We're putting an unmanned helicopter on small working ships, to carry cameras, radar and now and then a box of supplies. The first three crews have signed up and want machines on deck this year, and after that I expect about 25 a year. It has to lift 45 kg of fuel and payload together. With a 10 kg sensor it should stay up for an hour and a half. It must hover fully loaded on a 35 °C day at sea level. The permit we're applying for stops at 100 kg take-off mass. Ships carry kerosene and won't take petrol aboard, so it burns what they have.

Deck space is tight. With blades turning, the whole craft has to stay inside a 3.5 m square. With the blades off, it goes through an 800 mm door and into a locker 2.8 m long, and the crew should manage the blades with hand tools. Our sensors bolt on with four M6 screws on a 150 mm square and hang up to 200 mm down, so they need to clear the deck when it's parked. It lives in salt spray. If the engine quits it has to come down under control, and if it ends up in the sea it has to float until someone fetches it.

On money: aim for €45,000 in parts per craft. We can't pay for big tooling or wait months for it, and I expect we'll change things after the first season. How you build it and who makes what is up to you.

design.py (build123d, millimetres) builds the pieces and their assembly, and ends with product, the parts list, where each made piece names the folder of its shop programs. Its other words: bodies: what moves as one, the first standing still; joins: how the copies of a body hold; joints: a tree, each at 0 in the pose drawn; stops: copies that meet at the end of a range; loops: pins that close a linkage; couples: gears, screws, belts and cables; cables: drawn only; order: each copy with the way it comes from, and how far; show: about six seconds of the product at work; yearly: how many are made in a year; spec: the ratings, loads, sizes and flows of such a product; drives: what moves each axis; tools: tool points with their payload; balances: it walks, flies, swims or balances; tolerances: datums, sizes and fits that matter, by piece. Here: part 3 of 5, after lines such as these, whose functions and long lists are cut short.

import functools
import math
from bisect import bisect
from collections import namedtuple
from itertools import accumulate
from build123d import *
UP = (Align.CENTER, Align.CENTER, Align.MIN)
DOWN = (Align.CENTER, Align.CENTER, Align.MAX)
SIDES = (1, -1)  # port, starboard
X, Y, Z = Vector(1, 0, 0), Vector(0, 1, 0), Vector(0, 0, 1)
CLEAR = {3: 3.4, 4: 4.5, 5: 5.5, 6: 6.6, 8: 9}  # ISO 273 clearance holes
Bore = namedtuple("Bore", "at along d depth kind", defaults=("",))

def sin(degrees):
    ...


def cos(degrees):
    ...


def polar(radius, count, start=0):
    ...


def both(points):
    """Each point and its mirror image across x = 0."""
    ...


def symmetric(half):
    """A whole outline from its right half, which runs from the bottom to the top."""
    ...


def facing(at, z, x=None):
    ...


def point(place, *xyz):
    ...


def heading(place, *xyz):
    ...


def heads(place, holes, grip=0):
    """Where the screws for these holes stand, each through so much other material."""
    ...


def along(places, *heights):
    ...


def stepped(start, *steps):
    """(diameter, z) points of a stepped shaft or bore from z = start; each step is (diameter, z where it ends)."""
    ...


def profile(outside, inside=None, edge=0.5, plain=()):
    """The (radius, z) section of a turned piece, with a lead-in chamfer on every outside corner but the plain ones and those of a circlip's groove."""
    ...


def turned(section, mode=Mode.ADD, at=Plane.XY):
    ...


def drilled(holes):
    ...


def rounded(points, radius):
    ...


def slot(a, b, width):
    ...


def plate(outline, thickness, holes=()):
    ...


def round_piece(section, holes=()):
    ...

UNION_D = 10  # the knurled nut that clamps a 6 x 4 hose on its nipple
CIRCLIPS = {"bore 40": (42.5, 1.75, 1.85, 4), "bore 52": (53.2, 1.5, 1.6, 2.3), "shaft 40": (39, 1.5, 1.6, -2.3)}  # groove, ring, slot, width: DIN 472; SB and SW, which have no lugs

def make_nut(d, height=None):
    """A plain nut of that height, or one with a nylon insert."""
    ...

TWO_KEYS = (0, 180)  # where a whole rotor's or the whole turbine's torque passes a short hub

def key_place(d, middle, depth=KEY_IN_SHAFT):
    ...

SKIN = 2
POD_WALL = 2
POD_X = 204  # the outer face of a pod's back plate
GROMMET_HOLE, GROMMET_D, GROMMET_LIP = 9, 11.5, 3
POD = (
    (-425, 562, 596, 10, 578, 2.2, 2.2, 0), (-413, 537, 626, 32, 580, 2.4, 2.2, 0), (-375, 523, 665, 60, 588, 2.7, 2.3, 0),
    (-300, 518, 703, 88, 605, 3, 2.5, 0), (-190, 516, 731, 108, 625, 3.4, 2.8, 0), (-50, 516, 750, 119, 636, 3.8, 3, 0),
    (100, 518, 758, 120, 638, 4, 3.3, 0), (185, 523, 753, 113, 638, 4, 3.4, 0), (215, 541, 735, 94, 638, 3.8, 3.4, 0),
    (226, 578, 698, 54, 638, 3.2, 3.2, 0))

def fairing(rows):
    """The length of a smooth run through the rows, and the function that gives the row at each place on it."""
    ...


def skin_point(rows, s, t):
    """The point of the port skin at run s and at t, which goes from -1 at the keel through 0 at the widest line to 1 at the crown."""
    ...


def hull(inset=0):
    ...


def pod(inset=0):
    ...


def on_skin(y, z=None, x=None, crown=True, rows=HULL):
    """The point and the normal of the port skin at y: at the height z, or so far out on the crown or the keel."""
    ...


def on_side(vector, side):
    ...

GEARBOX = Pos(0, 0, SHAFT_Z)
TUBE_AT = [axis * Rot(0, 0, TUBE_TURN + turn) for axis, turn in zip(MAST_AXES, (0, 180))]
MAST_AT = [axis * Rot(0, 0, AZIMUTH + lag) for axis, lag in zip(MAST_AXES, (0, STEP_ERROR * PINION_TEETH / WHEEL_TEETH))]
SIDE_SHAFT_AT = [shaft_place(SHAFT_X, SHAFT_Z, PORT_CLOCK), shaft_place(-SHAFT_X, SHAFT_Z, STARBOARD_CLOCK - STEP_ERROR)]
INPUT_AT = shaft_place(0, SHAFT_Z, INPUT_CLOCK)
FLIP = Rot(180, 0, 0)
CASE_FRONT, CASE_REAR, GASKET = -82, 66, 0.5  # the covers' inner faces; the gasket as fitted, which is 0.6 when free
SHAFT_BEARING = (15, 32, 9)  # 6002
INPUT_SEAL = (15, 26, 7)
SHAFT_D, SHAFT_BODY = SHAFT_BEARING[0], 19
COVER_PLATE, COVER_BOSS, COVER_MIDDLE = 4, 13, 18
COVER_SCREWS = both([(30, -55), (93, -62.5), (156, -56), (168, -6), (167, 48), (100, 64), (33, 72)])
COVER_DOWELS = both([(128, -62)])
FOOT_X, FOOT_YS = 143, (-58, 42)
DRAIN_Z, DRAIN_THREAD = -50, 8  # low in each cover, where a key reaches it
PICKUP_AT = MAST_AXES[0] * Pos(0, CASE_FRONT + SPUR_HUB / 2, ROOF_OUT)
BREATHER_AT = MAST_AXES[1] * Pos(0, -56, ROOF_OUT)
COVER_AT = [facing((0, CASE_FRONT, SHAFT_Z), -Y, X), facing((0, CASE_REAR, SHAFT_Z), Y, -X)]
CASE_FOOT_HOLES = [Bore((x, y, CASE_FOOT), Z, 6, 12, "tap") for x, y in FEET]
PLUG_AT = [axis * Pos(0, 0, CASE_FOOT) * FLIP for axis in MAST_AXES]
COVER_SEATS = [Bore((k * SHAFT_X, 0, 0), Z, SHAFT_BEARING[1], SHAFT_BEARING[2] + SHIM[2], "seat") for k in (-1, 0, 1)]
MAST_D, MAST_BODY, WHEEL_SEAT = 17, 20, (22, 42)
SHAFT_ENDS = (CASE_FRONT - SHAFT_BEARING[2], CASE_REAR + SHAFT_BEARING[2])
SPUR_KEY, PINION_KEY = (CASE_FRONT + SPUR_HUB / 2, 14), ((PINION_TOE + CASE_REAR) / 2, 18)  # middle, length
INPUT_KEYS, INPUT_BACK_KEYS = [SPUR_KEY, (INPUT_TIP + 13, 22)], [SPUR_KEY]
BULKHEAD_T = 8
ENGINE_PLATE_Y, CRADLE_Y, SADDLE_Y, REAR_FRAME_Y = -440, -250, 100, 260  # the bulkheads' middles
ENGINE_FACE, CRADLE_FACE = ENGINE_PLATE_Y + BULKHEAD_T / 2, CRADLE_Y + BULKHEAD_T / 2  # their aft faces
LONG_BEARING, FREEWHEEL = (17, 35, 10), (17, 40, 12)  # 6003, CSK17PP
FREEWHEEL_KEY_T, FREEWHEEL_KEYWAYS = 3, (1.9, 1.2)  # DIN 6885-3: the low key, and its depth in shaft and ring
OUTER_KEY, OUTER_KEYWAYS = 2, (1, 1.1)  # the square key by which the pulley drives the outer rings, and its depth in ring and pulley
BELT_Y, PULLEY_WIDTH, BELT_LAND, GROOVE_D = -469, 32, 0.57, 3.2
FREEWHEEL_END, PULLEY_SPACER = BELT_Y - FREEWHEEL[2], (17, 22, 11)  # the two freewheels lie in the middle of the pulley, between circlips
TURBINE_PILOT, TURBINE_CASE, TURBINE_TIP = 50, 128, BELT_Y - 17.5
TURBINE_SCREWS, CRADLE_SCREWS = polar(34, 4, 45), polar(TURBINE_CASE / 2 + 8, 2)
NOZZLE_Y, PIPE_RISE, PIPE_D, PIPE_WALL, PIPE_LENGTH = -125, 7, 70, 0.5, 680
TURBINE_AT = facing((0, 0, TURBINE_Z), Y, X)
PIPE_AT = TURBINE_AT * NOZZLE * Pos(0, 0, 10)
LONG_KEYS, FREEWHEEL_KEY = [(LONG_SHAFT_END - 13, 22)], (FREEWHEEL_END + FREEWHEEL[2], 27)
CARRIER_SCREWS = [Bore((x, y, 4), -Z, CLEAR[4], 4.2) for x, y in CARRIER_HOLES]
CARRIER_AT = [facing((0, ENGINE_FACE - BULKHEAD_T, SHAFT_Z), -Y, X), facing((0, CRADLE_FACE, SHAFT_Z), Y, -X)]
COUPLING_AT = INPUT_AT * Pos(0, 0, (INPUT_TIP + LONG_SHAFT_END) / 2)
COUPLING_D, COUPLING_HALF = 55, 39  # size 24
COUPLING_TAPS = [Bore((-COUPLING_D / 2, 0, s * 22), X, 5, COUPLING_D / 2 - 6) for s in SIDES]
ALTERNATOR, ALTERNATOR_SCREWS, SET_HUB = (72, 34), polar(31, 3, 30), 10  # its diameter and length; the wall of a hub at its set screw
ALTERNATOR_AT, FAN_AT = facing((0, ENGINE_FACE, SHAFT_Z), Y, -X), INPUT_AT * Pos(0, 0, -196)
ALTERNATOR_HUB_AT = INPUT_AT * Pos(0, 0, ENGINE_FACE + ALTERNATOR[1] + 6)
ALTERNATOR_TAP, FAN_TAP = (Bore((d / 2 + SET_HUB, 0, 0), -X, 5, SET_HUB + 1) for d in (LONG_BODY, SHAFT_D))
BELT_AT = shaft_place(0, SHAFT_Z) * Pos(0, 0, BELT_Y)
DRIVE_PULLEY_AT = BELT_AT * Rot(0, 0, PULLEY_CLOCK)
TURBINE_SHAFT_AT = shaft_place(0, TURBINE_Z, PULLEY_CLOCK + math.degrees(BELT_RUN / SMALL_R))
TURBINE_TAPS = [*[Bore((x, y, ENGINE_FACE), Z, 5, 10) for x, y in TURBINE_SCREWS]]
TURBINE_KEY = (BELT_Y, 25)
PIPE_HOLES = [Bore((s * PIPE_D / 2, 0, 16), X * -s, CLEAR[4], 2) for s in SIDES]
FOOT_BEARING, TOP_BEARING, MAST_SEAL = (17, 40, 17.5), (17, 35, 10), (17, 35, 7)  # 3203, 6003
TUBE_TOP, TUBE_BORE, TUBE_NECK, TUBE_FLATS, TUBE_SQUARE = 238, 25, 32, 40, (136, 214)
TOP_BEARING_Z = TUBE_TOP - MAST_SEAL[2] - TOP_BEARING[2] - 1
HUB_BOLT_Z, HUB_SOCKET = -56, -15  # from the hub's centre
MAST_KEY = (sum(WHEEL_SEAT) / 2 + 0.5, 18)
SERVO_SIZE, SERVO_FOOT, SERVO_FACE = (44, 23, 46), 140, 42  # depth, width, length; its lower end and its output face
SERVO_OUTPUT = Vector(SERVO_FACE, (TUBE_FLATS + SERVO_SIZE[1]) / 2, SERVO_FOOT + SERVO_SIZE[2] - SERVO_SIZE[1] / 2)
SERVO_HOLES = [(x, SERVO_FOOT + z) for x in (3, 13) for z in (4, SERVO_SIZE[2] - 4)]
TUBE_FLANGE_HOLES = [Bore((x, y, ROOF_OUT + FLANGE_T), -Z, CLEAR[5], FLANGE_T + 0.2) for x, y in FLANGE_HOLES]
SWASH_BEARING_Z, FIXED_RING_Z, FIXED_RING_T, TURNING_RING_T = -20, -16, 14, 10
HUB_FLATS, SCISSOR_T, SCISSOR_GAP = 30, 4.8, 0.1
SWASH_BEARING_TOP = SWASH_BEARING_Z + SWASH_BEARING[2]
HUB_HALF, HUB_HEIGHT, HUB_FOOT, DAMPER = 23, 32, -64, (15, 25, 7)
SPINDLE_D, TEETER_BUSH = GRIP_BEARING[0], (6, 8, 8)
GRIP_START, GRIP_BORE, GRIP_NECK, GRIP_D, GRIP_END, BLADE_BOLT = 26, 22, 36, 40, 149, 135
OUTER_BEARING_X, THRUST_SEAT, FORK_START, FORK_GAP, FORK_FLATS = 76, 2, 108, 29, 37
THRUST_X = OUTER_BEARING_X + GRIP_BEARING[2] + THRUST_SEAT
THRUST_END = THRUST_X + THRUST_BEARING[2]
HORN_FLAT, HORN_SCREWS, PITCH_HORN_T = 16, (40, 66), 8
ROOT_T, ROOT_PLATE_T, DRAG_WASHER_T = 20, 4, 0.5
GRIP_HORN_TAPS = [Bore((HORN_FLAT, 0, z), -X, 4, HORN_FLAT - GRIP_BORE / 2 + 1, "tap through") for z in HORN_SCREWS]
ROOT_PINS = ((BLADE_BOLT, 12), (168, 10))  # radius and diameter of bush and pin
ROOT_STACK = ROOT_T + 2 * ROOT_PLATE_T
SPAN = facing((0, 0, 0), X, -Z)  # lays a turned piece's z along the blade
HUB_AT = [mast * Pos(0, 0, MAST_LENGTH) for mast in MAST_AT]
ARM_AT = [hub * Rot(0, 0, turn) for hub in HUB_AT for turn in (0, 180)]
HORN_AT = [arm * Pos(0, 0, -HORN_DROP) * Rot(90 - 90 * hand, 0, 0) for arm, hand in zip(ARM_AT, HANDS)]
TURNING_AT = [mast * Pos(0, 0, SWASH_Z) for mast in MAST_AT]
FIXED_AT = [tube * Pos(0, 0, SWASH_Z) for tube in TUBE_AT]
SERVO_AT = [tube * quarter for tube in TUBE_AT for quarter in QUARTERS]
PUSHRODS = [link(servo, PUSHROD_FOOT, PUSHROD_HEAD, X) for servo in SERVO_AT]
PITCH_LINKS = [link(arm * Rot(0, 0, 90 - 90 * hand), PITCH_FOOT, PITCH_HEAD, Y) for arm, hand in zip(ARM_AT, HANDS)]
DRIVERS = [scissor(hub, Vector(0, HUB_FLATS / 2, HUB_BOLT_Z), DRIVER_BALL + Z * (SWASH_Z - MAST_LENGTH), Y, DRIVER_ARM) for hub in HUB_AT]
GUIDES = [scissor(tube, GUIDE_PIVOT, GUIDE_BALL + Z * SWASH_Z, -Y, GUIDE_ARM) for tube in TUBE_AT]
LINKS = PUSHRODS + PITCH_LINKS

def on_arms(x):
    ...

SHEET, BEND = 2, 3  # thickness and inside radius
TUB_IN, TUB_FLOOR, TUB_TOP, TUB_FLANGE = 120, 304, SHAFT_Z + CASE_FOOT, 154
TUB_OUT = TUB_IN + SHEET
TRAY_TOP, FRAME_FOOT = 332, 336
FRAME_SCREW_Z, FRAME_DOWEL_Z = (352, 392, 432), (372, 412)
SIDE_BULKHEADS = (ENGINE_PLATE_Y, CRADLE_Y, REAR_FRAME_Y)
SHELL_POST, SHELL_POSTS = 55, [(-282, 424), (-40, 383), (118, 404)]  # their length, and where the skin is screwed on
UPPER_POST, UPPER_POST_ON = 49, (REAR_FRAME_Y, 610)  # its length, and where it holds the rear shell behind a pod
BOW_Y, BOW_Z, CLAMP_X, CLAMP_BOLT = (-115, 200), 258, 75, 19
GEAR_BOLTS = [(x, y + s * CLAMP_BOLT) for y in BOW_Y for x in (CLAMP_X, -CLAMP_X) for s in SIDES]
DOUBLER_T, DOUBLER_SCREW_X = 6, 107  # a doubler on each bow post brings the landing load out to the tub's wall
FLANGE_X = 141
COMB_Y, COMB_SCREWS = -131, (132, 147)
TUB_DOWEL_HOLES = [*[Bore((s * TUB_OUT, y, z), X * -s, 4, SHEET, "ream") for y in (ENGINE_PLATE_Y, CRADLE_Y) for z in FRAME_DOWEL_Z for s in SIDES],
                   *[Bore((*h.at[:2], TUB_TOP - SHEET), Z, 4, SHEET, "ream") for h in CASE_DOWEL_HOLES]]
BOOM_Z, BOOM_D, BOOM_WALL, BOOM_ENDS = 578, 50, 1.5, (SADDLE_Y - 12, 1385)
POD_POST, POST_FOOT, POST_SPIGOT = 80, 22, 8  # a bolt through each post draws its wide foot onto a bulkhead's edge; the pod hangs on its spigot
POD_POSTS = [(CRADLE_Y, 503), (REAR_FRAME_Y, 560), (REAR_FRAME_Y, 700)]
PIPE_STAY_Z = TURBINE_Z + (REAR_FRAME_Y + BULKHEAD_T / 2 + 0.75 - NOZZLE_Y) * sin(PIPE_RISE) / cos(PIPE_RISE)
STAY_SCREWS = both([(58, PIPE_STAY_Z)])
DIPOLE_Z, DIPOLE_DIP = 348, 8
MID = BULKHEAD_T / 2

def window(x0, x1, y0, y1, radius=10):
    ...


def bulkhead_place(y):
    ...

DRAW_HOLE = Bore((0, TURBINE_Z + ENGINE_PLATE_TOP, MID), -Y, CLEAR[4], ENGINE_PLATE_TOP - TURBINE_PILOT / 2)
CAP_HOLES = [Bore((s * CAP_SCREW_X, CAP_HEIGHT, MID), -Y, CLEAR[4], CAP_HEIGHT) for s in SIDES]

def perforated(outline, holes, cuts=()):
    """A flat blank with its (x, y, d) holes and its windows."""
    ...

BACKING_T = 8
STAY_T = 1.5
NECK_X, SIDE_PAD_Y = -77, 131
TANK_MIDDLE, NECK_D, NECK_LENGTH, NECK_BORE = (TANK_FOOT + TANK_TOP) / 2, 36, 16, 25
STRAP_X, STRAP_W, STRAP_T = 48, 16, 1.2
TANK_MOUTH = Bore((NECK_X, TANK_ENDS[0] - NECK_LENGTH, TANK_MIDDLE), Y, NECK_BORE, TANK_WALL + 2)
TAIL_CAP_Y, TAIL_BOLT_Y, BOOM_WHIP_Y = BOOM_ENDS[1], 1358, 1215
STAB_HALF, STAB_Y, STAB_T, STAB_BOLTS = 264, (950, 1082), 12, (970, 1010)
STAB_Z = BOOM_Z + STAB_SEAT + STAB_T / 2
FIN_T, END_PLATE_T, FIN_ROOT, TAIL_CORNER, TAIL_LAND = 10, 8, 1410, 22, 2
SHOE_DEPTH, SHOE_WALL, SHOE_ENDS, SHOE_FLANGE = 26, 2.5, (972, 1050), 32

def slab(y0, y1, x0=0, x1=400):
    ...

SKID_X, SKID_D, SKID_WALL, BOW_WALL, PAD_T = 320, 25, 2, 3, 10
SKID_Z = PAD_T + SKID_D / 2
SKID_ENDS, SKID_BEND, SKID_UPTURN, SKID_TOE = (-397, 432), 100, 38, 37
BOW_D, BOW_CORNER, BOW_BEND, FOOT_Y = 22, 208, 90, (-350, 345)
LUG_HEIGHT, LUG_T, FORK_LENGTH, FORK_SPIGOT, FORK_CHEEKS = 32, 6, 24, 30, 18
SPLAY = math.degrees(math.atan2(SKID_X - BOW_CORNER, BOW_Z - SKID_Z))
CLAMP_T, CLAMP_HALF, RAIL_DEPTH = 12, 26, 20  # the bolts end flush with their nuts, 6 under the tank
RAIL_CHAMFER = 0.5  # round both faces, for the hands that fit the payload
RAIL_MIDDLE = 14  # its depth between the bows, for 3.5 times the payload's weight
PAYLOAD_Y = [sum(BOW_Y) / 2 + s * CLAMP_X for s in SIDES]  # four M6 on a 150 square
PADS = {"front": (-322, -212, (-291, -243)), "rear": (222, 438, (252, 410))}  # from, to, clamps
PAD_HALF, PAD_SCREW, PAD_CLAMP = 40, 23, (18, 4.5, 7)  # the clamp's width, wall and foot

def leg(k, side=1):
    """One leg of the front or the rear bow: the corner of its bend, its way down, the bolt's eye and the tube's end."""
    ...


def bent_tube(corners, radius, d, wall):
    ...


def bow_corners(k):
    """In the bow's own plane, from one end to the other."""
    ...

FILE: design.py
def make_front_bow():
    return bent_tube(bow_corners(0), BOW_BEND, BOW_D, BOW_WALL)


def make_rear_bow():
    return bent_tube(bow_corners(1), BOW_BEND, BOW_D, BOW_WALL)


SKID_TANGENT = SKID_BEND * math.tan(math.radians(SKID_UPTURN / 2))
TOE_WAY = Vector(0, -cos(SKID_UPTURN), sin(SKID_UPTURN))
SKID_TIP = Y * (SKID_ENDS[0] - SKID_TANGENT) + TOE_WAY * (SKID_TANGENT + SKID_TOE)
SKID_CORNERS = [(0, SKID_ENDS[1], 0), (0, SKID_ENDS[0] - SKID_TANGENT, 0), tuple(SKID_TIP)]


def make_skid():
    return bent_tube(SKID_CORNERS, SKID_BEND, SKID_D, SKID_WALL)


def make_skid_plug():
    return round_piece(profile([*stepped(-14, (SKID_D - 2 * SKID_WALL + 0.6, 0), (SKID_D, 8)), (SKID_D - 8, 12)]))


LUG_HOLE = Bore((0, 0, LUG_T), -Z, 6.1, LUG_T)


def lug_outline():
    foot = SKID_D / 2 - LUG_HEIGHT
    with BuildSketch() as outline:
        Circle(9.5)
        Polygon((-15, foot), (15, foot), (9.2, 2.4), (-9.2, 2.4), align=None)
    return outline.sketch


def make_skid_lug():
    return plate(lug_outline(), LUG_T, [LUG_HOLE])


BOW_FORK = profile([(BOW_D - 6, -9), (BOW_D, -5), *stepped(-5, (BOW_D, FORK_LENGTH), (BOW_D - 2 * BOW_WALL - 0.2, FORK_LENGTH + FORK_SPIGOT))[1:]])
BOW_FORK_SLOT, BOW_FORK_FLATS = (LUG_T + 0.2, 14), 10  # the slot's width and floor; where the flats end
BOW_FORK_HOLE = Bore((FORK_CHEEKS / 2, 0, 0), -X, LUG_HOLE.d, FORK_CHEEKS)


def make_bow_fork():
    with BuildPart() as fork:
        turned(BOW_FORK)
        with Locations((0, 0, BOW_FORK_SLOT[1])):
            Box(BOW_FORK_SLOT[0], 2 * BOW_D, 40, align=DOWN, mode=Mode.SUBTRACT)
        with Locations(*[(s * (FORK_CHEEKS / 2 + 5), 0, BOW_FORK_FLATS) for s in SIDES]):
            Box(10, 2 * BOW_D, 40, align=DOWN, mode=Mode.SUBTRACT)
        drilled([BOW_FORK_HOLE])
    return fork.part


BOW_POST = TUB_FLOOR - DOUBLER_T - BOW_Z
POST_HOLES = [Bore((s * CLAMP_BOLT, BOW_POST, CLAMP_T / 2), -Y, CLEAR[5], BOW_POST) for s in SIDES]
DOUBLER_HOLES = [Bore((x, s * CLAMP_BOLT, DOUBLER_T), -Z, CLEAR[d], DOUBLER_T) for x, d in ((CLAMP_X, 5), (DOUBLER_SCREW_X, 4)) for s in SIDES]
RAIL_HOLES = [*[Bore((y + s * CLAMP_BOLT, -RAIL_DEPTH, CLAMP_T / 2), Y, CLEAR[5], RAIL_DEPTH) for y in BOW_Y for s in SIDES],
              *[Bore((y, -RAIL_DEPTH, CLAMP_T / 2), Y, 6, RAIL_MIDDLE, "tap through") for y in PAYLOAD_Y]]


def bow_post_outline():
    return perforated(window(-CLAMP_HALF, CLAMP_HALF, 0.5, BOW_POST, 1), [(0, 0, BOW_D), (0, 25.5, 13)])


def doubler_outline():
    return window(CLAMP_X - 8, TUB_IN - BEND, -CLAMP_HALF, CLAMP_HALF, 2)


def rail_outline():
    a, b = BOW_Y
    corners = [(a - CLAMP_HALF, -RAIL_DEPTH), (b + CLAMP_HALF, -RAIL_DEPTH), (b + CLAMP_HALF, -0.5), (b - CLAMP_HALF, -0.5), (b - CLAMP_HALF - 12, RAIL_MIDDLE - RAIL_DEPTH),
               (a + CLAMP_HALF + 12, RAIL_MIDDLE - RAIL_DEPTH), (a + CLAMP_HALF, -0.5), (a - CLAMP_HALF, -0.5)]
    return perforated(rounded(corners, 2), [(y, 0, BOW_D) for y in BOW_Y])


def make_bow_post():
    return plate(bow_post_outline(), CLAMP_T, POST_HOLES)


def make_floor_doubler():
    return plate(doubler_outline(), DOUBLER_T, DOUBLER_HOLES)


def make_payload_rail():
    with BuildPart() as rail:
        extrude(rail_outline(), CLAMP_T, dir=Z)
        chamfer(rail.faces().filter_by(Plane.XY).edges(), RAIL_CHAMFER)
        drilled(RAIL_HOLES)
    return rail.part


def pad_outline(name):
    return window(-PAD_HALF, PAD_HALF, *PADS[name][:2], 14)


def pad_holes(name):
    return [Bore((s * PAD_SCREW, y, PAD_T), -Z, 4, PAD_T, "tap through") for y in PADS[name][2] for s in SIDES]


def make_front_pad():
    return plate(pad_outline("front"), PAD_T, pad_holes("front"))


def make_rear_pad():
    return plate(pad_outline("rear"), PAD_T, pad_holes("rear"))


def make_pad_clamp():
    """It lies on its side, with the skid along z."""
    width, wall, foot = PAD_CLAMP
    with BuildPart() as clamp:
        with BuildSketch():
            for radius, mode in ((SKID_D / 2 + wall, Mode.ADD), (SKID_D / 2, Mode.SUBTRACT)):
                Circle(radius, mode=mode)
                Rectangle(2 * radius, SKID_D, align=(Align.CENTER, Align.MAX), mode=mode)
            with Locations(*[(s * PAD_SCREW, -SKID_D / 2) for s in SIDES]):
                Rectangle(14, foot + 0.5, align=(Align.CENTER, Align.MIN))
            with Locations((0, 0.5 - SKID_D / 2)):
                Rectangle(100, 30, align=(Align.CENTER, Align.MAX), mode=Mode.SUBTRACT)
        extrude(amount=width / 2, both=True)
        drilled([Bore((s * PAD_SCREW, foot + 0.5 - SKID_D / 2, 0), -Y, CLEAR[4], foot) for s in SIDES])
    return clamp.part


LEGS = [leg(k, s) for k in (0, 1) for s in SIDES]
BOW_AT = [facing((0, BOW_Y[k], BOW_Z), X.cross(Vector(0, -leg(k).way.Y, -leg(k).way.Z)), X) for k in (0, 1)]
BOLT_WAYS = [Vector(s * cos(SPLAY), 0, sin(SPLAY)) for k in (0, 1) for s in SIDES]
BOW_FORK_AT = [facing(one.eye, -one.way, out) for one, out in zip(LEGS, BOLT_WAYS)]
LUG_AT = [facing(one.eye, out, Y * math.copysign(1, out.X)) * Pos(0, 0, -LUG_T / 2) for one, out in zip(LEGS, BOLT_WAYS)]
SKID_AT = [Pos(s * SKID_X, 0, SKID_Z) for s in SIDES]
PAD_CLAMP_AT = [skid * facing((0, y, 0), -Y, X) for skid in SKID_AT for pad in PADS.values() for y in pad[2]]

# ---------------------------------------------------------------- float packs under the bows
FLOAT_D, FLOAT_LENGTH, FLOAT_X, FLOAT_HANG, STRAP_TAIL = 66, 150, 139, 72, 100
FLOAT_SWING = -13  # how far they hang forward
FLOAT_AT = [Pos(s * FLOAT_X, y, BOW_Z) * Rot(FLOAT_SWING, 0, 0) * Pos(0, 0, -FLOAT_HANG) * Rot(0, 0, 90 - 90 * s) for y in BOW_Y for s in SIDES]
INFLATOR_D = 30

def make_float():
    """A rolled bladder, tied in at its strap, with its folds fanning out at the ends."""
    rings = [(-FLOAT_LENGTH / 2, 0.9, 0.3), (-64, 1.15, 0.2), (-42, 0.9, 0.1), (-26, 0.94, 0.06), (-12, 0.85, 0), (-4, 0.83, 0), (4, 0.83, 0), (12, 0.85, 0), (26, 0.94, 0.06), (42, 0.9, 0.1), (64, 1.15, 0.2),
             (FLOAT_LENGTH / 2, 0.9, 0.3)]  # along it, size, depth of the folds
    with BuildPart() as bladder:
        loft([Face(Wire([Edge.make_spline([Vector(x, *(FLOAT_D / 2 * size * (1 + fold * cos(150 * k + 3 * x)) * f(30 * k) for f in (cos, sin))) for k in range(12)], periodic=True, parameters=list(range(13)))]))
              for x, size, fold in rings], ruled=True)
    return bladder.part


def make_inflator():
    return round_piece(profile([(12, -62), (20, -58), (20, -20), (INFLATOR_D, -14), (INFLATOR_D, 36), (26, 46), (14, 52)]))


SHACKLE_PIN, SHACKLE_TOP, SHACKLE_DROP = 5, 17, 30  # its two bars lie so far under the bow's axis


def make_float_clamp():
    """A band round the bow at the origin and round the shackle's upper bar."""
    with BuildPart() as clamp:
        with BuildSketch():
            for grow, mode in ((0.7, Mode.ADD), (0, Mode.SUBTRACT)):
                Circle(BOW_D / 2 + grow, mode=mode)
                with Locations((0, -SHACKLE_TOP)):
                    Circle(SHACKLE_PIN / 2 + grow, mode=mode)
                if grow:
                    Rectangle(2 * grow, SHACKLE_TOP, align=(Align.CENTER, Align.MAX))
        extrude(amount=5, both=True)
    return clamp.part


def make_float_shackle():
    bars = [(0, -SHACKLE_TOP), (0, -SHACKLE_DROP)]
    with BuildPart() as shackle:
        with Locations(*bars):
            Cylinder(SHACKLE_PIN / 2, STRAP_W + 2)
        for s in SIDES:
            extrude(Plane.XY.offset(s * (STRAP_W / 2 + 1)) * slot(*bars, 8), 2, dir=Z * s)
    return shackle.part


def make_float_strap():
    """Round the shackle's pin and round the float below it; the origin is on the bow."""
    with BuildPart() as band:
        with BuildSketch():
            for grow, mode in ((2, Mode.ADD), (0, Mode.SUBTRACT)):
                with Locations((0, -SHACKLE_DROP)):
                    Circle(SHACKLE_PIN / 2 + grow, mode=mode)
                with Locations((0, -FLOAT_HANG)):
                    Circle(0.41 * FLOAT_D + grow, mode=mode)
                if grow:
                    with Locations((0, -SHACKLE_DROP)):
                        Rectangle(4, FLOAT_HANG - SHACKLE_DROP, align=(Align.CENTER, Align.MAX))
                    with Locations(Pos(0, -FLOAT_HANG) * Rot(0, 0, -FLOAT_SWING)):
                        Rectangle(2, FLOAT_D / 2 + STRAP_TAIL, align=(Align.CENTER, Align.MAX))
        extrude(amount=8, both=True)
    return band.part


# ---------------------------------------------------------------- shell
BOND_LINE = 0.15  # of adhesive between the hood's halves; the rear shell's are only screwed on, and come off for service
SEAM_Y, SEAM = 70, 0.8  # between hood and rear shell, behind the pods
SHOULDER_SLOPE = 40
SHOULDER = Plane(Pos(146, 0, 770) * Rot(0, SHOULDER_SLOPE, 0))  # the openings on top are cut square to it
MAST_NOTCH, HATCH_OPENING = (-62, 82, -58), (-468, -86)
HATCH = [(114, -490), (132, -374), (144, -160), (136, -70)]
GRILLE_Y, GRILLE_PITCH, GRILLE_SLOTS, GRILLE_W, GRILLE_HALF = -455, 20.5, 18, 10, (82, 116)
HATCH_SCREWS, HATCH_FOOT = [(98, -478), (130, -82)], 676
VENT_W = 12
VENTS = [((-664, 430), (-612, 536)), ((-618, 479), (-574, 556)), ((-570, 515), (-539, 577)), ((-529, 547), (-503, 592)), ((-489, 573), (-467, 607)), ((-448, 596), (-436, 620))]
BOW_SLOT = (CLAMP_T + 6, CLAMP_HALF + 4)
POST_CLEARANCE, NIPPLE_CLEARANCE, DRAIN_HOLE_X = POST_FOOT + 2, 22, (20, 104)
POD_NIPPLES = [(160, 548), (160, 724)]
LAMP_ON, WHIP_ON, RADIO_POD_ON = on_skin(-335, 362), on_skin(-325, 316), on_skin(18, 348)
COUPLER_ON, SWITCH_ON = on_skin(-511, 344), on_skin(-108, 372)
BEACON_ON, CAMERA_ON = on_skin(40, x=0), on_skin(-672, x=0, crown=False)
HATCH_ON = [on_skin(y, x=x) for x, y in HATCH_SCREWS]
PEDESTAL_ON = [on_skin(-542, x=92), on_skin(-692, x=0)]
# The small screws in the skin hold the ties of leads and hoses, which are left off
HOOD_SCREW_ON, REAR_SCREW_ON = [on_skin(y, z) for y, z in ((-559, 386), (-454, 683), (-104, 759), (50, 462))], on_skin(96, x=160)
HATCH_T, HATCH_GAP, HATCH_CORNER = 1.8, 0.1, 14
PEDESTAL_TOP, PEDESTAL_Y, PEDESTAL_WALL, PEDESTAL_FLANGE, AERIAL_LEAD = 641, -612, 3, 2.5, (14, -600)
PEDESTAL_STAND = ((520, 16, -688, 12), (580, 34, -668, 20), (PEDESTAL_TOP, 46, -654, 24))  # height, half width, front, corner


def skin_hole(on, d=GROMMET_HOLE, side=1):
    at, normal = (on_side(v, side) for v in on)
    return Bore(at + normal * 3, -normal, d, 8)


def paired(spots):
    """Each spot of the skin with both its sides; one on the seam stands once."""
    return [(on, s) for on in spots for s in (SIDES if on[0].X > 1 else (1,))]


def cross_hole(y, z, d):
    """Along x through the skin."""
    return Bore((on_skin(y, z)[0].X + d, y, z), -X, d, 2 * d + 4)


def drain_holes(*stations):
    return [Bore(on_skin(y, x=x, crown=False)[0] - Z * 3, Z, 5, 8) for y in stations for x in DRAIN_HOLE_X]


HOOD_DRAINS, REAR_DRAINS = drain_holes(-240, 30), drain_holes(110, 270)
VENT_ON = on_skin(244, x=92, crown=False)  # where a pod's vent hose ends, far from the tail pipe


FORMER_ON, FORMER_RIM, FORMER_ARM = [on_skin(909, 604), on_skin(1335, 604)], 4, 12  # two formers, bonded to the boom, hold the shell's tail


def former_taps(k):
    """In the former's own plane, round the boom's axis."""
    at, normal = FORMER_ON[k]
    way = Vector(normal.X, normal.Z).normalized()
    seat = Vector(at.X, at.Z - BOOM_Z, MID) - way * (SKIN + GROMMET_LIP)
    return [Bore(on_side(seat, s), -on_side(way, s), 4, 9.5, "tap") for s in SIDES]


def former_outline(k):
    with BuildSketch() as outline:
        Circle(BOOM_D / 2 + FORMER_RIM)
        with Locations(*[facing((h.at.X, h.at.Y, 0), Z, h.along) for h in former_taps(k)]):
            Rectangle(30, FORMER_ARM, align=(Align.MIN, Align.CENTER))
        Circle(BOOM_D / 2 + 0.1, mode=Mode.SUBTRACT)
    return outline.sketch


def make_front_former():
    return plate(former_outline(0), BULKHEAD_T, former_taps(0))


def make_rear_former():
    return plate(former_outline(1), BULKHEAD_T, former_taps(1))


def hood_holes(side):
    holes = [*HOOD_DRAINS, *[skin_hole(on) for on in (LAMP_ON, WHIP_ON, RADIO_POD_ON, BEACON_ON, CAMERA_ON, COUPLER_ON, *[SWITCH_ON] * (side > 0))],
             *[skin_hole(on, CLEAR[3]) for on in (*HATCH_ON, *PEDESTAL_ON, *HOOD_SCREW_ON)],
             *[cross_hole(y, z, GROMMET_HOLE) for y, z in SHELL_POSTS if y < SEAM_Y], *[cross_hole(y, z, POST_CLEARANCE) for y, z in POD_POSTS if y < SEAM_Y]]
    return holes + [Bore((*AERIAL_LEAD, 630), -Z, 6, 30)] * (side > 0)


def rear_holes():
    return [*REAR_DRAINS, *[skin_hole(on) for on in (VENT_ON, *FORMER_ON)], skin_hole(REAR_SCREW_ON, CLEAR[3]), cross_hole(*UPPER_POST_ON, GROMMET_HOLE),
            Bore(on_skin(BOOM_WHIP_Y, x=0, crown=False)[0] - Z * 3, Z, 20, 12),
            *[cross_hole(y, z, GROMMET_HOLE) for y, z in SHELL_POSTS if y > SEAM_Y], *[cross_hole(y, z, POST_CLEARANCE) for y, z in POD_POSTS if y > SEAM_Y],
            *[cross_hole(y, z, NIPPLE_CLEARANCE) for y, z in POD_NIPPLES]]


def hood_top_cuts():
    """In the plane of the shoulder: the notch for a mast, open to the rear, and half of the opening under the grille."""
    edge = [SHOULDER.to_local_coords(on_skin(y, x=x)[0]) for x, y in ((86, HATCH_OPENING[0]), (112, -374), (124, -160), (120, HATCH_OPENING[1]))]
    return [window(*MAST_NOTCH[:2], MAST_NOTCH[2], SEAM_Y + 60, 44), rounded([(-190, HATCH_OPENING[0]), *[(p.X, p.Y) for p in edge], (-190, HATCH_OPENING[1])], 10)]


def hood_keel_cuts():
    return [window(CLAMP_X - BOW_SLOT[0] / 2, CLAMP_X + BOW_SLOT[0] / 2, BOW_Y[0] - BOW_SLOT[1], SEAM_Y + 20, 5)]


def rear_keel_cuts():
    return [window(CLAMP_X - BOW_SLOT[0] / 2, CLAMP_X + BOW_SLOT[0] / 2, BOW_Y[1] - BOW_SLOT[1], BOW_Y[1] + BOW_SLOT[1], 5), window(-20, 8, 415, 465, 6)]


def rear_top_cuts():
    """The tail pipe leaves through it."""
    return [rounded([(-60, 335), (PIPE_D / 2 + 21, 335), (PIPE_D / 2 + 21, 510), (26, 620), (-60, 620)], 30)]


def rear_side_cuts():
    """The stabiliser's slot; and behind each pod an opening that airs the bay and reaches autopilot, radio and turbine controller"""
    return [slot((STAB_Y[0] + 6, STAB_Z), (STAB_Y[1] - 4, STAB_Z), STAB_T + 2), window(100, 208, 568, 704, 20)]


def hood(side):
    with BuildPart() as half:
        add(hull() & slab(-800, SEAM_Y, BOND_LINE / 2))
        add(hull(SKIN), mode=Mode.SUBTRACT)
        for a, b in VENTS:
            extrude(Plane.YZ * slot(a, b, VENT_W), 250, dir=X, mode=Mode.SUBTRACT)
        for cut, depth in zip(hood_top_cuts(), (40, 170)):
            extrude(SHOULDER.offset(-depth) * cut, depth + 50, dir=SHOULDER.z_dir, mode=Mode.SUBTRACT)
        for cut in hood_keel_cuts():
            extrude(cut, 300, dir=Z, mode=Mode.SUBTRACT)
        drilled(hood_holes(side))
    return half.part


@functools.cache
def rear_shell():
    with BuildPart() as half:
        add(hull() & slab(SEAM_Y + SEAM, TAIL_CAP_Y, BOND_LINE / 2))
        add(hull(SKIN), mode=Mode.SUBTRACT)
        for cut in rear_side_cuts():
            extrude(Plane.YZ * cut, 250, dir=X, mode=Mode.SUBTRACT)
        for cut in rear_top_cuts():
            extrude(Plane.XY.offset(630) * cut, 200, dir=Z, mode=Mode.SUBTRACT)
        for cut in rear_keel_cuts():
            extrude(cut, 400, dir=Z, mode=Mode.SUBTRACT)
        drilled(rear_holes())
    return half.part


def other_hand(piece):
    with BuildPart() as twin:
        add(mirror(piece, Plane.YZ, mode=Mode.PRIVATE))
    return twin.part


def make_port_hood():
    return hood(1)


def make_starboard_hood():
    return other_hand(hood(-1))


def make_port_rear_shell():
    return rear_shell()


def make_starboard_rear_shell():
    return other_hand(rear_shell())


def grille_slots():
    """Middle lines in plan. A cross of webs breaks the front ones, and two long and two short slots lie along it."""
    lines = []
    for k in range(GRILLE_SLOTS):
        y, half = GRILLE_Y + k * GRILLE_PITCH, GRILLE_HALF[0] + (GRILLE_HALF[1] - GRILLE_HALF[0]) * min(k / 12, 1)
        inner = {1: 34, 2: 34, 3: 62, 4: 62, 5: 34, 6: 34}.get(k)
        lines += [((s * inner, y), (s * half, y)) for s in SIDES] if inner else [((-half, y), (half, y))]
    first, last = GRILLE_Y + GRILLE_PITCH, GRILLE_Y + 6 * GRILLE_PITCH
    middle = (first + last) / 2
    return lines + [((s * 12, first), (s * 12, last)) for s in SIDES] + [((s * 38, middle - 11), (s * 38, middle + 11)) for s in SIDES]


def hatch_holes():
    return [skin_hole(on, CLEAR[3], s) for on in HATCH_ON for s in SIDES]


def make_grille_hatch():
    with BuildPart() as hatch:
        add(hull(-HATCH_GAP - HATCH_T) & slab(-520, -40))
        add(hull(-HATCH_GAP), mode=Mode.SUBTRACT)
        mirror(about=Plane.YZ)
        with BuildSketch(Plane.XY.offset(HATCH_FOOT)):
            add(rounded(symmetric(HATCH), HATCH_CORNER))
            add([slot(a, b, GRILLE_W) for a, b in grille_slots()], mode=Mode.SUBTRACT)
        extrude(amount=220, mode=Mode.INTERSECT)
        drilled(hatch_holes())
    return hatch.part


def make_pedestal():
    """A three-cornered flange on the nose, with a level stand for the satellite aerial."""
    slope = Plane(origin=(0, -700, 505), x_dir=X, z_dir=(0, -cos(45), sin(45)))
    with BuildPart() as pedestal:
        add(hull(-PEDESTAL_FLANGE) & slab(-740, -480))
        extrude(slope.offset(-50) * rounded([(0, -22), (128, 222), (-128, 222)], 20), 100, dir=slope.z_dir, mode=Mode.INTERSECT)
        for inset, mode in ((0, Mode.ADD), (PEDESTAL_WALL, Mode.SUBTRACT)):
            loft([Plane.XY.offset(z - inset) * window(inset - half, half - inset, front + inset, -540 - inset, corner - inset) for z, half, front, corner in PEDESTAL_STAND], mode=mode)
        split(bisect_by=Plane.YZ)
        add(hull(-HATCH_GAP), mode=Mode.SUBTRACT)
        mirror(about=Plane.YZ)
        drilled([Bore((*AERIAL_LEAD, PEDESTAL_TOP), -Z, 6, 50), *[skin_hole(on, CLEAR[3], s) for on, s in paired(PEDESTAL_ON)]])
    return pedestal.part


POD_PLUG_ON, POD_DRAIN_ON = [on_skin(y, z, rows=POD) for y, z in ((168, 643), (28, 537))], on_skin(160, x=56, crown=False, rows=POD)
POD_BOSS, VENT_VALVE_D = 8, 14
POD_HOLES = [skin_hole(on, POD_BOSS) for on in (*POD_PLUG_ON, POD_DRAIN_ON)]


@functools.cache
def make_port_pod():
    with BuildPart() as shell:
        add(pod() & slab(-500, 300))
        add(pod(POD_WALL), mode=Mode.SUBTRACT)
        drilled(POD_HOLES)
    return shell.part


def make_starboard_pod():
    return other_hand(make_port_pod())


POD_BACK, POD_WASHER_T = POD_X - TUB_IN - POD_POST, 1.5
POD_NIPPLE_HOLES = [Bore((y, z, POD_BACK), -Z, d, POD_BACK) for (y, z), d in zip(POD_NIPPLES, (10, VENT_VALVE_D))]
POST_END = POD_POST + POD_BACK - 0.1  # the washer nips the pod's back by the rest
POST = profile([*stepped(0, (POST_FOOT, 3)), (14, 24), (12, POD_POST), *stepped(POD_POST, (POST_SPIGOT, POST_END))], stepped(0, (CLEAR[5], POST_END)), 0.3, [(CLEAR[5], 0), (CLEAR[5], POST_END)])


def make_pod_post():
    return round_piece(POST)


def pod_back_outline():
    length = fairing(POD)[0]
    rim = [[skin_point(POD, length * k / 24, t) for k in range(25)] for t in (-1, 1)]
    with BuildSketch() as outline:
        with BuildLine():
            low, high = (Spline(*[(p.Y + 4 * (k / 12 - 1) ** 3, p.Z + 3 * way) for k, p in enumerate(edge)]) for edge, way in zip(rim, (-1, 1)))
            Line(low @ 0, high @ 0)
            Line(low @ 1, high @ 1)
        make_face()
        front, low, high = POD_POSTS
        add([slot(front, (front[0], 560), 26), window(150, low[0] + 14, low[1] - 20, high[1] + 20, 20)])
        with Locations(*POD_POSTS):
            Circle(POST_SPIGOT / 2 + 0.1, mode=Mode.SUBTRACT)
    return outline.sketch


def make_pod_back():
    return plate(pod_back_outline(), POD_BACK, POD_NIPPLE_HOLES)


def make_pod_nipple():
    """Its inner end takes the pick-up hose."""
    return round_piece(profile(stepped(-POD_BACK - 12, (5, -POD_BACK - 1), (10, 0), (14, 5), (6, 18), (UNION_D, 26)), stepped(-POD_BACK - 12, (3.5, 26))))


def make_vent_valve():
    """Its float shuts it when fuel reaches it, so that the vent hose can't siphon"""
    return round_piece(profile(stepped(-28, (VENT_VALVE_D, 0), (18, 5), (6, 18), (UNION_D, 26)), stepped(-28, (10, -2), (3.5, 26))))


def make_pod_plug():
    return round_piece(profile(stepped(-POD_WALL - 1, (POD_BOSS, 0), (16, 2))))


def make_pod_drain():
    return round_piece(profile(stepped(-POD_WALL, (POD_BOSS, 0), (14, 4), (6, 14))))


# ---------------------------------------------------------------- lamps, aerials and other fittings
# Each stands on its grommet, with the skin at z = 0 and x pointing down, and has an M6 spigot for a nut inside.
FITTING_SEAT, FITTING_SPIGOT = 1.5, 10
COUPLER_SPIGOT, UNION_TAPPED, UNION_LENGTH = 14, 8, 18  # the hose's union screws onto the coupler behind its nut


def fitting_place(on, side=1, x=-Z):
    at, normal = (on_side(v, side) for v in on)
    return facing(at, normal, x - normal * x.dot(normal))


def spigot(length=FITTING_SPIGOT):
    with Locations((0, 0, FITTING_SEAT + 1)):
        Cylinder(3, FITTING_SEAT + 1 + length, align=DOWN)


def screw_heads(points, z, d):
    with Locations(*[(x, y, z) for x, y in points]):
        Cone(d / 2, d / 3, d / 3, align=UP)


def stalk(start, way, d, length):
    with Locations(facing(start, way)):
        Cylinder(d / 2, length, align=UP)


def plumb(on):
    """Straight down, as a fitting there sees it."""
    return heading(fitting_place(on).inverse(), 0, 0, -1)


def teardrop(radius, length):
    with BuildSketch(Plane.XY) as half:
        with BuildLine():
            CenterArc((0, 0), radius, 90, 90)
            TangentArc((0, radius), (length - radius, 4), tangent=(1, 0))
            Polyline((length - radius, 4), (length - radius, 0), (-radius, 0))
        make_face()
    return Solid.revolve(half.sketch.face(), 360, Axis.X)


def make_position_lamp():
    """Its x points aft."""
    with BuildPart() as lamp:
        add(Pos(0, 0, 8) * teardrop(22, 100))
        split(bisect_by=Plane.XY.offset(FITTING_SEAT))
        spigot()
    return lamp.part


def make_front_whip():
    with BuildPart() as aerial:
        turned(profile([*stepped(FITTING_SEAT, (34, 9)), (22, 18), (16, 18), (16, 40)]))
        stalk(Vector(0, 0, 34) - plumb(WHIP_ON) * 8, plumb(WHIP_ON), 12, 156)
        spigot()
    return aerial.part


def make_radio_pod():
    """Its whip unscrews, to let the hood slide forward past the front bow"""
    with BuildPart() as aerial:
        with BuildSketch(Plane.XZ) as side:
            Polygon((-44, FITTING_SEAT), (46, FITTING_SEAT), (46, 50), (-44, 50), align=None)
            fillet(side.vertices().group_by(Axis.Y)[-1].sort_by(Axis.X)[0], 44)
        extrude(amount=32, both=True)
        fillet(aerial.edges().filter_by(lambda e: e.center().Z > 3 and abs(e.center().Y) > 31), 5)
        extrude(Plane.XY.offset(FITTING_SEAT) * window(-46, 46, -40, 40, 6), 2, dir=Z)
        screw_heads([(x, s * 36) for x in (-36, 0, 36) for s in SIDES], FITTING_SEAT + 2, 5)
        stalk((40, 0, 30), plumb(RADIO_POD_ON), 12, 188)
        spigot()
    return aerial.part


def make_beacon():
    with BuildPart() as beacon:
        turned(profile([*stepped(FITTING_SEAT, (36, 10), (46, 16)), (42, 16), (41, 26), (33, 36), (24, 38), (22, 45), (12, 50)]))
        spigot()
    return beacon.part


def make_chin_camera():
    """Its x points forward along the keel; it carries the pitot tube."""
    level = Plane(origin=(0, 0, 0), x_dir=heading(CAMERA_AT.inverse(), 0, -1, 0), z_dir=heading(CAMERA_AT.inverse(), 0, 0, -1))
    with BuildPart() as camera:
        with Locations(level.location * Pos(4, 0, 12)):
            Box(76, 44, 52)
        fillet(camera.edges(), 5)
        stalk(point(level.location, 40, 0, 14), level.x_dir, 30, 16)
        split(bisect_by=Plane.XY.offset(FITTING_SEAT))
        stalk(point(level.location, 38, 17, -2), level.x_dir, 3, 110)
        spigot()
    return camera.part


def make_fuel_coupler():
    with BuildPart() as coupler:
        turned(profile(stepped(FITTING_SEAT, (22, 5), (18, 20))))
        spigot(COUPLER_SPIGOT)
        drilled([Bore((0, 0, -COUPLER_SPIGOT), Z, 3.5, COUPLER_SPIGOT + 12)])
    return coupler.part


def make_hose_union():
    with BuildPart() as union:
        add(make_nut(6, UNION_TAPPED))
        turned(profile(stepped(UNION_TAPPED, (8, UNION_TAPPED + 2), (UNION_D, UNION_LENGTH)), stepped(UNION_TAPPED, (3.5, UNION_LENGTH)), 0))
    return union.part


def make_charge_socket():
    """Faces the fuel coupler, on the starboard side"""
    with BuildPart() as socket:
        turned(profile(stepped(FITTING_SEAT, (20, 4), (16, 14))))
        spigot()
    return socket.part


def make_stop_switch():
    with BuildPart() as switch:
        turned(profile(stepped(FITTING_SEAT, (34, 5), (16, 8)), edge=1))
        screw_heads(polar(12.5, 6), 5, 4)
        spigot()
    return switch.part


def make_satellite_aerial():
    with BuildPart() as aerial:
        Box(62, 48, 18, align=UP)
        fillet(aerial.edges().filter_by(Axis.Z), 10)
        fillet(aerial.edges().group_by(Axis.Z)[-1], 3)
    return aerial.part


def make_boom_whip():
    with BuildPart() as aerial:
        turned(profile([(4, -355), (4, -70), (9, -62), (16, -30), (16, 0), *stepped(0, (6, BOOM_D + 5))]))
        stalk((0, 0, -36), (-1, -0.5, -1), 2.5, 56)
    return aerial.part


def make_dipole():
    """Its spigot points forward along -y."""
    way = Vector(0, cos(DIPOLE_DIP), -sin(DIPOLE_DIP))
    end = Y * 12 + way * 435
    with BuildPart() as aerial:
        turned(profile(stepped(-BULKHEAD_T, (6, 0), (14, 16))), at=Plane((0, 0, 0), X, Y))
        stalk(Y * 12, way, 6, 438)
        stalk(end - Z * 28, Z, 8, 56)
        stalk(end - Z * 24, Vector(0, -0.3, -1), 3.5, 62)
        stalk(end - Vector(55, 0, 20), X, 3, 110)
    return aerial.part


def make_compass():
    with BuildPart() as compass:
        with BuildSketch():
            SlotOverall(44, 28)
        extrude(amount=16)
        fillet(compass.edges().group_by(Axis.Z)[-1], 8)
    return compass.part


def make_tail_lamp():
    with BuildPart() as lamp:
        with BuildSketch():
            SlotOverall(40, 26)
        extrude(amount=14)
        fillet(lamp.edges().group_by(Axis.Z)[-1], 7)
    return lamp.part


CAMERA_AT = fitting_place(CAMERA_ON, x=-Y)
LAMP_AT = [fitting_place(LAMP_ON, s, Y) for s in SIDES]
WHIP_AT, RADIO_POD_AT = ([fitting_place(on, s) for s in SIDES] for on in (WHIP_ON, RADIO_POD_ON))
COUPLER_AT, CHARGE_AT, SWITCH_AT, BEACON_AT = fitting_place(COUPLER_ON), fitting_place(COUPLER_ON, -1), fitting_place(SWITCH_ON), fitting_place(BEACON_ON, x=Y)
FITTING_AT = [*LAMP_AT, *WHIP_AT, *RADIO_POD_AT, COUPLER_AT, SWITCH_AT, CHARGE_AT, BEACON_AT, CAMERA_AT]
SHELL_POST_AT = [facing((s * TUB_OUT, y, z), X * s) for y, z in SHELL_POSTS for s in SIDES]
POD_POST_AT = [facing((s * TUB_IN, y, z), X * s) for s in SIDES for y, z in POD_POSTS]
HATCH_SCREW_AT = [fitting_place(on, s, Y) for on in HATCH_ON for s in SIDES]
PEDESTAL_SCREW_AT, SKIN_SCREW_AT = ([fitting_place(on, s, Y) for on, s in paired(spots)] for spots in (PEDESTAL_ON, [*HOOD_SCREW_ON, REAR_SCREW_ON]))
ACROSS = facing((0, 0, 0), X, Y)  # stands a flat piece up along the craft: its x is y, its y is z


# ---------------------------------------------------------------- where every copy stands
HOME = [Location()]
SHAFTS_AT = [SIDE_SHAFT_AT[0], INPUT_AT, SIDE_SHAFT_AT[1]]
SHAFT_BEARINGS_AT = along(SHAFTS_AT, SHAFT_ENDS[0], CASE_REAR)
LONG_BEARINGS_AT = along(CARRIER_AT, -BULKHEAD_T)
END_WASHER, DAMPER_WASHER = (6.6, 24, 3), (SPINDLE_D, 21, GRIP_START - HUB_HALF)
GRIP_AT = on_arms(0)
BLADE_BOLT_AT = [blade * Pos(BLADE_BOLT, 0, 0) for blade in ARM_AT]
SCISSORS = DRIVERS + GUIDES
THRUST_RACE = 3.2
CAP_AT = [bulkhead_place(y) * Pos(0, BOOM_Z, 0) for y in (SADDLE_Y, REAR_FRAME_Y)]
STAY_AT = facing((0, REAR_FRAME_Y + MID, PIPE_STAY_Z), Y, X)
STAB_WASHER_AT = [Pos(0, y, STAB_Z + STAB_T / 2) for y in STAB_BOLTS]
TRAY_FOOT = TRAY_TOP - SHEET
END_PLATE_OUT = STAB_HALF + SHOE_WALL + END_PLATE_T
END_PLATE_AT = [Pos(s * (END_PLATE_OUT - END_PLATE_T / 2), 0, 0) * ACROSS for s in SIDES]
POD_AT = [Pos(s * POD_X, 0, 0) for s in SIDES]
UPPER_POST_AT = [facing((s * TUB_IN, *UPPER_POST_ON), X * s) for s in SIDES]
FORMER_AT = [bulkhead_place(at.Y) * Pos(0, BOOM_Z, 0) for at, normal in FORMER_ON]
SHELL_GROMMET_AT = along([*along(SHELL_POST_AT, SHELL_POST), *along(UPPER_POST_AT, UPPER_POST), *[seat for k, former in enumerate(FORMER_AT) for seat in heads(former, former_taps(k))]], GROMMET_LIP + SKIN)
HANGER_AT = [Pos(s * FLOAT_X, y, BOW_Z) * Rot(FLOAT_SWING, 0, 0) * ACROSS for y in BOW_Y for s in SIDES]
INFLATOR_AT = [place * Pos(8, -44.5 * s, -2) * facing((0, 0, 0), X) for place, s in zip(FLOAT_AT, SIDES * 2)]


def upward(points, z):
    """Screws whose heads bear from below."""
    return [Pos(x, y, z) * FLIP for x, y in points]


def downward(points, z):
    return [Pos(x, y, z) for x, y in points]


AT = {
    # gearbox
    "Gear case": [GEARBOX], "Gear cover": COVER_AT, "Cover gasket": along(COVER_AT, -GASKET),
    "Cover screw": [cover * Pos(x, y, COVER_PLATE) for cover in COVER_AT for x, y in COVER_SCREWS],
    "Cover dowel": [cover * Pos(x, y, -8.5) for cover in COVER_AT for x, y in COVER_DOWELS],
    "Shaft bearing inner ring": SHAFT_BEARINGS_AT, "Shaft bearing outer ring": SHAFT_BEARINGS_AT,
    "Input seal": along(COVER_AT[:1], COVER_MIDDLE - INPUT_SEAL[2]), "Sealing cap": along(COVER_AT[1:], COVER_MIDDLE - INPUT_SEAL[2]),
    "Port shaft": SHAFTS_AT[:1], "Input shaft": [INPUT_AT], "Starboard shaft": SHAFTS_AT[2:],
    "Spur gear": along(SHAFTS_AT, CASE_FRONT), "Spur key": [shaft * key_place(SHAFT_D, SPUR_KEY[0]) for shaft in (*SHAFTS_AT, INPUT_AT * Rot(0, 0, TWO_KEYS[1]))],
    "Bevel pinion": [SIDE_SHAFT_AT[0] * FLIP, SIDE_SHAFT_AT[1]], "Pinion key": [shaft * key_place(SHAFT_D, -s * PINION_KEY[0]) for shaft, s in zip(SIDE_SHAFT_AT, SIDES)],
    "Drain plug": [cover * Pos(0, DRAIN_Z, COVER_BOSS) for cover in COVER_AT], "Access plug": PLUG_AT, "Breather": [BREATHER_AT], "Speed pickup": [PICKUP_AT],
    "Bearing shim": [cover * Pos(seat.at) * Pos(0, 0, SHAFT_BEARING[2]) for cover in COVER_AT for seat in COVER_SEATS],
    "Backing bar": [Pos(s * FOOT_X, sum(FOOT_YS) / 2, TUB_TOP - SHEET - BACKING_T) * Rot(0, 0, 90 - 90 * s) for s in SIDES], "Gearbox bolt": heads(GEARBOX, CASE_FOOT_HOLES, SHEET + BACKING_T),
    # turbine and first step
    "Turbine": [TURBINE_AT], "Turbine shaft": [TURBINE_SHAFT_AT], "Turbine pulley": along([TURBINE_SHAFT_AT], BELT_Y), "Pulley key": [TURBINE_SHAFT_AT * key_place(SHAFT_D, TURBINE_KEY[0])],
    "Turbine screw": heads(TURBINE_AT, TURBINE_TAPS, BULKHEAD_T), "Cradle screw": [TURBINE_AT * Pos(x, y, CRADLE_FACE + 4) for x, y in CRADLE_SCREWS],
    "Draw screw": heads(bulkhead_place(ENGINE_PLATE_Y), [DRAW_HOLE]), "Belt": [BELT_AT], "Drive pulley": [DRIVE_PULLEY_AT], "Freewheel": along([INPUT_AT], FREEWHEEL_END, FREEWHEEL_END + FREEWHEEL[2]),
    "Freewheel key": [INPUT_AT * key_place(FREEWHEEL[0], FREEWHEEL_KEY[0], FREEWHEEL_KEYWAYS[0])], "Pulley spacer": along([INPUT_AT], FREEWHEEL_END + 2 * FREEWHEEL[2]), "Long shaft": [INPUT_AT],
    "Freewheel outer key": [DRIVE_PULLEY_AT * key_place(FREEWHEEL[1], 0, OUTER_KEYWAYS[0])], "Freewheel circlip": along([DRIVE_PULLEY_AT * FLIP, DRIVE_PULLEY_AT], FREEWHEEL[2]),
    "Bearing carrier": CARRIER_AT, "Carrier screw": [place for carrier in CARRIER_AT for place in heads(carrier, CARRIER_SCREWS)],
    "Long bearing inner ring": LONG_BEARINGS_AT, "Long bearing outer ring": LONG_BEARINGS_AT,
    "Alternator": [ALTERNATOR_AT], "Alternator rotor": [ALTERNATOR_HUB_AT], "Alternator screw": [ALTERNATOR_AT * Pos(x, y, ALTERNATOR[1]) for x, y in ALTERNATOR_SCREWS],
    "Fan": [FAN_AT], "Hub set screw": [*heads(ALTERNATOR_HUB_AT, [ALTERNATOR_TAP]), *heads(FAN_AT, [FAN_TAP])],
    "Coupling": [COUPLING_AT], "Coupling key": [INPUT_AT * key_place(SHAFT_D, middle) for middle, length in (LONG_KEYS[0], INPUT_KEYS[1])], "Coupling screw": heads(COUPLING_AT, COUPLING_TAPS, 10 - (COUPLING_D - SHAFT_D) / 2),
    "End washer": (SHAFT_ENDS_AT := [*[place * FLIP for place in along(MAST_AT, WHEEL_SEAT[0])], INPUT_AT * Pos(0, 0, FREEWHEEL_END) * FLIP, TURBINE_SHAFT_AT * Pos(0, 0, TURBINE_TIP - 0.5) * FLIP]),
    "End screw": along(SHAFT_ENDS_AT, END_WASHER[2]), "Tail pipe": [PIPE_AT], "Pipe screw": heads(PIPE_AT, PIPE_HOLES), "Front lagging": [PIPE_AT], "Rear lagging": [PIPE_AT],
    "Pipe elbow": along([PIPE_AT], PIPE_LENGTH), "Elbow lagging": along([PIPE_AT], PIPE_LENGTH), "Turbine jacket": [TURBINE_AT],

    # masts
    "Mast tube": TUBE_AT, "Tube screw": [place for tube in TUBE_AT for place in heads(tube, TUBE_FLANGE_HOLES)], "Mast": MAST_AT,
    "Bevel wheel": MAST_AT, "Wheel key": [mast * Rot(0, 0, turn) * key_place(MAST_D, MAST_KEY[0]) for mast in MAST_AT for turn in TWO_KEYS],
    "Foot bearing inner ring": along(MAST_AT, WHEEL_SEAT[1]), "Foot bearing outer ring": along(MAST_AT, WHEEL_SEAT[1]), "Foot circlip": along(TUBE_AT, WHEEL_SEAT[1] - CIRCLIPS["bore 40"][1]),
    "Top bearing inner ring": along(MAST_AT, TOP_BEARING_Z), "Top bearing outer ring": along(MAST_AT, TOP_BEARING_Z), "Mast seal": along(TUBE_AT, TUBE_TOP - MAST_SEAL[2]),
    # servos, links and swashplates
    "Servo": SERVO_AT, "Servo horn": [servo * Pos(SERVO_OUTPUT) for servo in SERVO_AT],
    "Servo screw": [servo * facing((x, TUBE_FLATS / 2 + SERVO_SIZE[1], z), Y) for servo in SERVO_AT for x, z in SERVO_HOLES],
    "Pushrod": [one.rod for one in PUSHRODS], "Pitch rod": [one.rod for one in PITCH_LINKS], "Rod locknut": [one.nut for one in LINKS],
    "Link eye": [eye for one in LINKS for eye in one.eyes], "Ball stud": [stud for one in LINKS for stud in one.studs],
    "Swash ball": TURNING_AT, "Swash race": TURNING_AT, "Turning ring": TURNING_AT, "Fixed ring": FIXED_AT,
    "Swash bearing inner ring": along(TURNING_AT, SWASH_BEARING_Z), "Swash bearing outer ring": along(TURNING_AT, SWASH_BEARING_Z),
    "Inner swash circlip": along(TURNING_AT, SWASH_BEARING_Z - CIRCLIPS["shaft 40"][1]), "Outer swash circlip": along(FIXED_AT, SWASH_BEARING_TOP),
    "Driver arm": [one.arm for one in DRIVERS], "Driver link": [one.link for one in DRIVERS], "Guide arm": [one.arm for one in GUIDES], "Guide link": [one.link for one in GUIDES],
    "Pivot bush": [one.arm for one in SCISSORS], "Elbow bush": [one.link for one in SCISSORS],
    "Hub bolt": [one.pivot_screw for one in DRIVERS], "Hub nut": [hub * facing((0, -HUB_FLATS / 2, HUB_BOLT_Z), -Y) for hub in HUB_AT], "Guide screw": [one.pivot_screw for one in GUIDES],
    "Elbow screw": [one.elbow_screw for one in SCISSORS], "Scissor race": [one.ball for one in SCISSORS], "Scissor ball": [one.ball for one in SCISSORS],
    # heads and blades
    "Hub": HUB_AT, "Spindle": [hub * SPAN for hub in HUB_AT], "Teeter pin": [hub * facing((0, -HUB_FLATS / 2, 0), Y) for hub in HUB_AT],
    "Teeter bush": [hub * facing((0, s * SPINDLE_D / 2, 0), Y * s) for hub in HUB_AT for s in SIDES],
    "Damper": on_arms(HUB_HALF - DAMPER[2]), "Damper washer": on_arms(HUB_HALF), "Blade grip": GRIP_AT,
    "Grip bearing inner ring": along(GRIP_AT, GRIP_START, OUTER_BEARING_X), "Grip bearing outer ring": along(GRIP_AT, GRIP_START, OUTER_BEARING_X),
    "Thrust seat": along(GRIP_AT, THRUST_X - THRUST_SEAT), "Thrust race and balls": along(GRIP_AT, THRUST_X), "Thrust shaft race": along(GRIP_AT, THRUST_END - THRUST_RACE),
    "Spindle washer": along(GRIP_AT, THRUST_END), "Spindle bolt": along(GRIP_AT, THRUST_END + 3),
    "Pitch horn": HORN_AT, "Horn screw": [place for grip in GRIP_AT for place in heads(grip, GRIP_HORN_TAPS, PITCH_HORN_T)],
    "Port blade": ARM_AT[:2], "Starboard blade": ARM_AT[2:], "Port ballast": ARM_AT[:2], "Starboard ballast": ARM_AT[2:],
    "Root plate": along([blade * turn for blade in ARM_AT for turn in (Location(), FLIP)], ROOT_T / 2), "Drag washer": along([bolt * turn for bolt in BLADE_BOLT_AT for turn in (Location(), FLIP)], ROOT_STACK / 2),
    "Root bush": along(BLADE_BOLT_AT, -ROOT_STACK / 2), "Root pin": [blade * Pos(ROOT_PINS[1][0], 0, -ROOT_STACK / 2) for blade in ARM_AT],
    "Blade bolt": along(BLADE_BOLT_AT, FORK_FLATS / 2), "Blade nut": [place * FLIP for place in along(BLADE_BOLT_AT, -FORK_FLATS / 2)],
    # frame
    "Tub": HOME, "Engine plate": [bulkhead_place(ENGINE_PLATE_Y)], "Cradle": [bulkhead_place(CRADLE_Y)], "Boom saddle": [bulkhead_place(SADDLE_Y)], "Rear frame": [bulkhead_place(REAR_FRAME_Y)],
    "Frame screw": [facing((s * TUB_OUT, y, z), X * s) for y in SIDE_BULKHEADS for z in FRAME_SCREW_Z for s in SIDES], "Saddle screw": upward(both([(FLANGE_X, SADDLE_Y)]), TUB_TOP - SHEET),
    "Frame dowel": heads(Location(), TUB_DOWEL_HOLES, -10), "Side clinch nut": [facing((s * TUB_IN, y, z), X * -s) for y, z in SHELL_POSTS for s in SIDES], "Floor clinch nut": downward(GEAR_BOLTS, TUB_FLOOR + SHEET),
    "Loom comb": [facing((0, COMB_Y + s * MID, 0), Y * -s, X * s) for s in SIDES], "Comb screw": downward(both([(x, COMB_Y) for x in COMB_SCREWS]), TUB_TOP),
    "Boom cap": CAP_AT, "Cap screw": [place for cap in CAP_AT for place in heads(cap, CAP_HOLES)], "Pipe stay": [STAY_AT], "Stay screw": [STAY_AT * Pos(x, 0, STAY_T) for x, z in STAY_SCREWS],
    # fuel and electrics
    "Main tank": HOME, "Tank bung": heads(Location(), [TANK_MOUTH]), "Tank pad": downward(both([(STRAP_X, 0)]), TUB_FLOOR + SHEET), "Tank strap": [Pos(s * STRAP_X, 0, 0) * ACROSS for s in SIDES],
    "Side pad": [facing((s * TUB_IN, end * SIDE_PAD_Y, TANK_MIDDLE), X * -s, Y) for s in SIDES for end in SIDES],
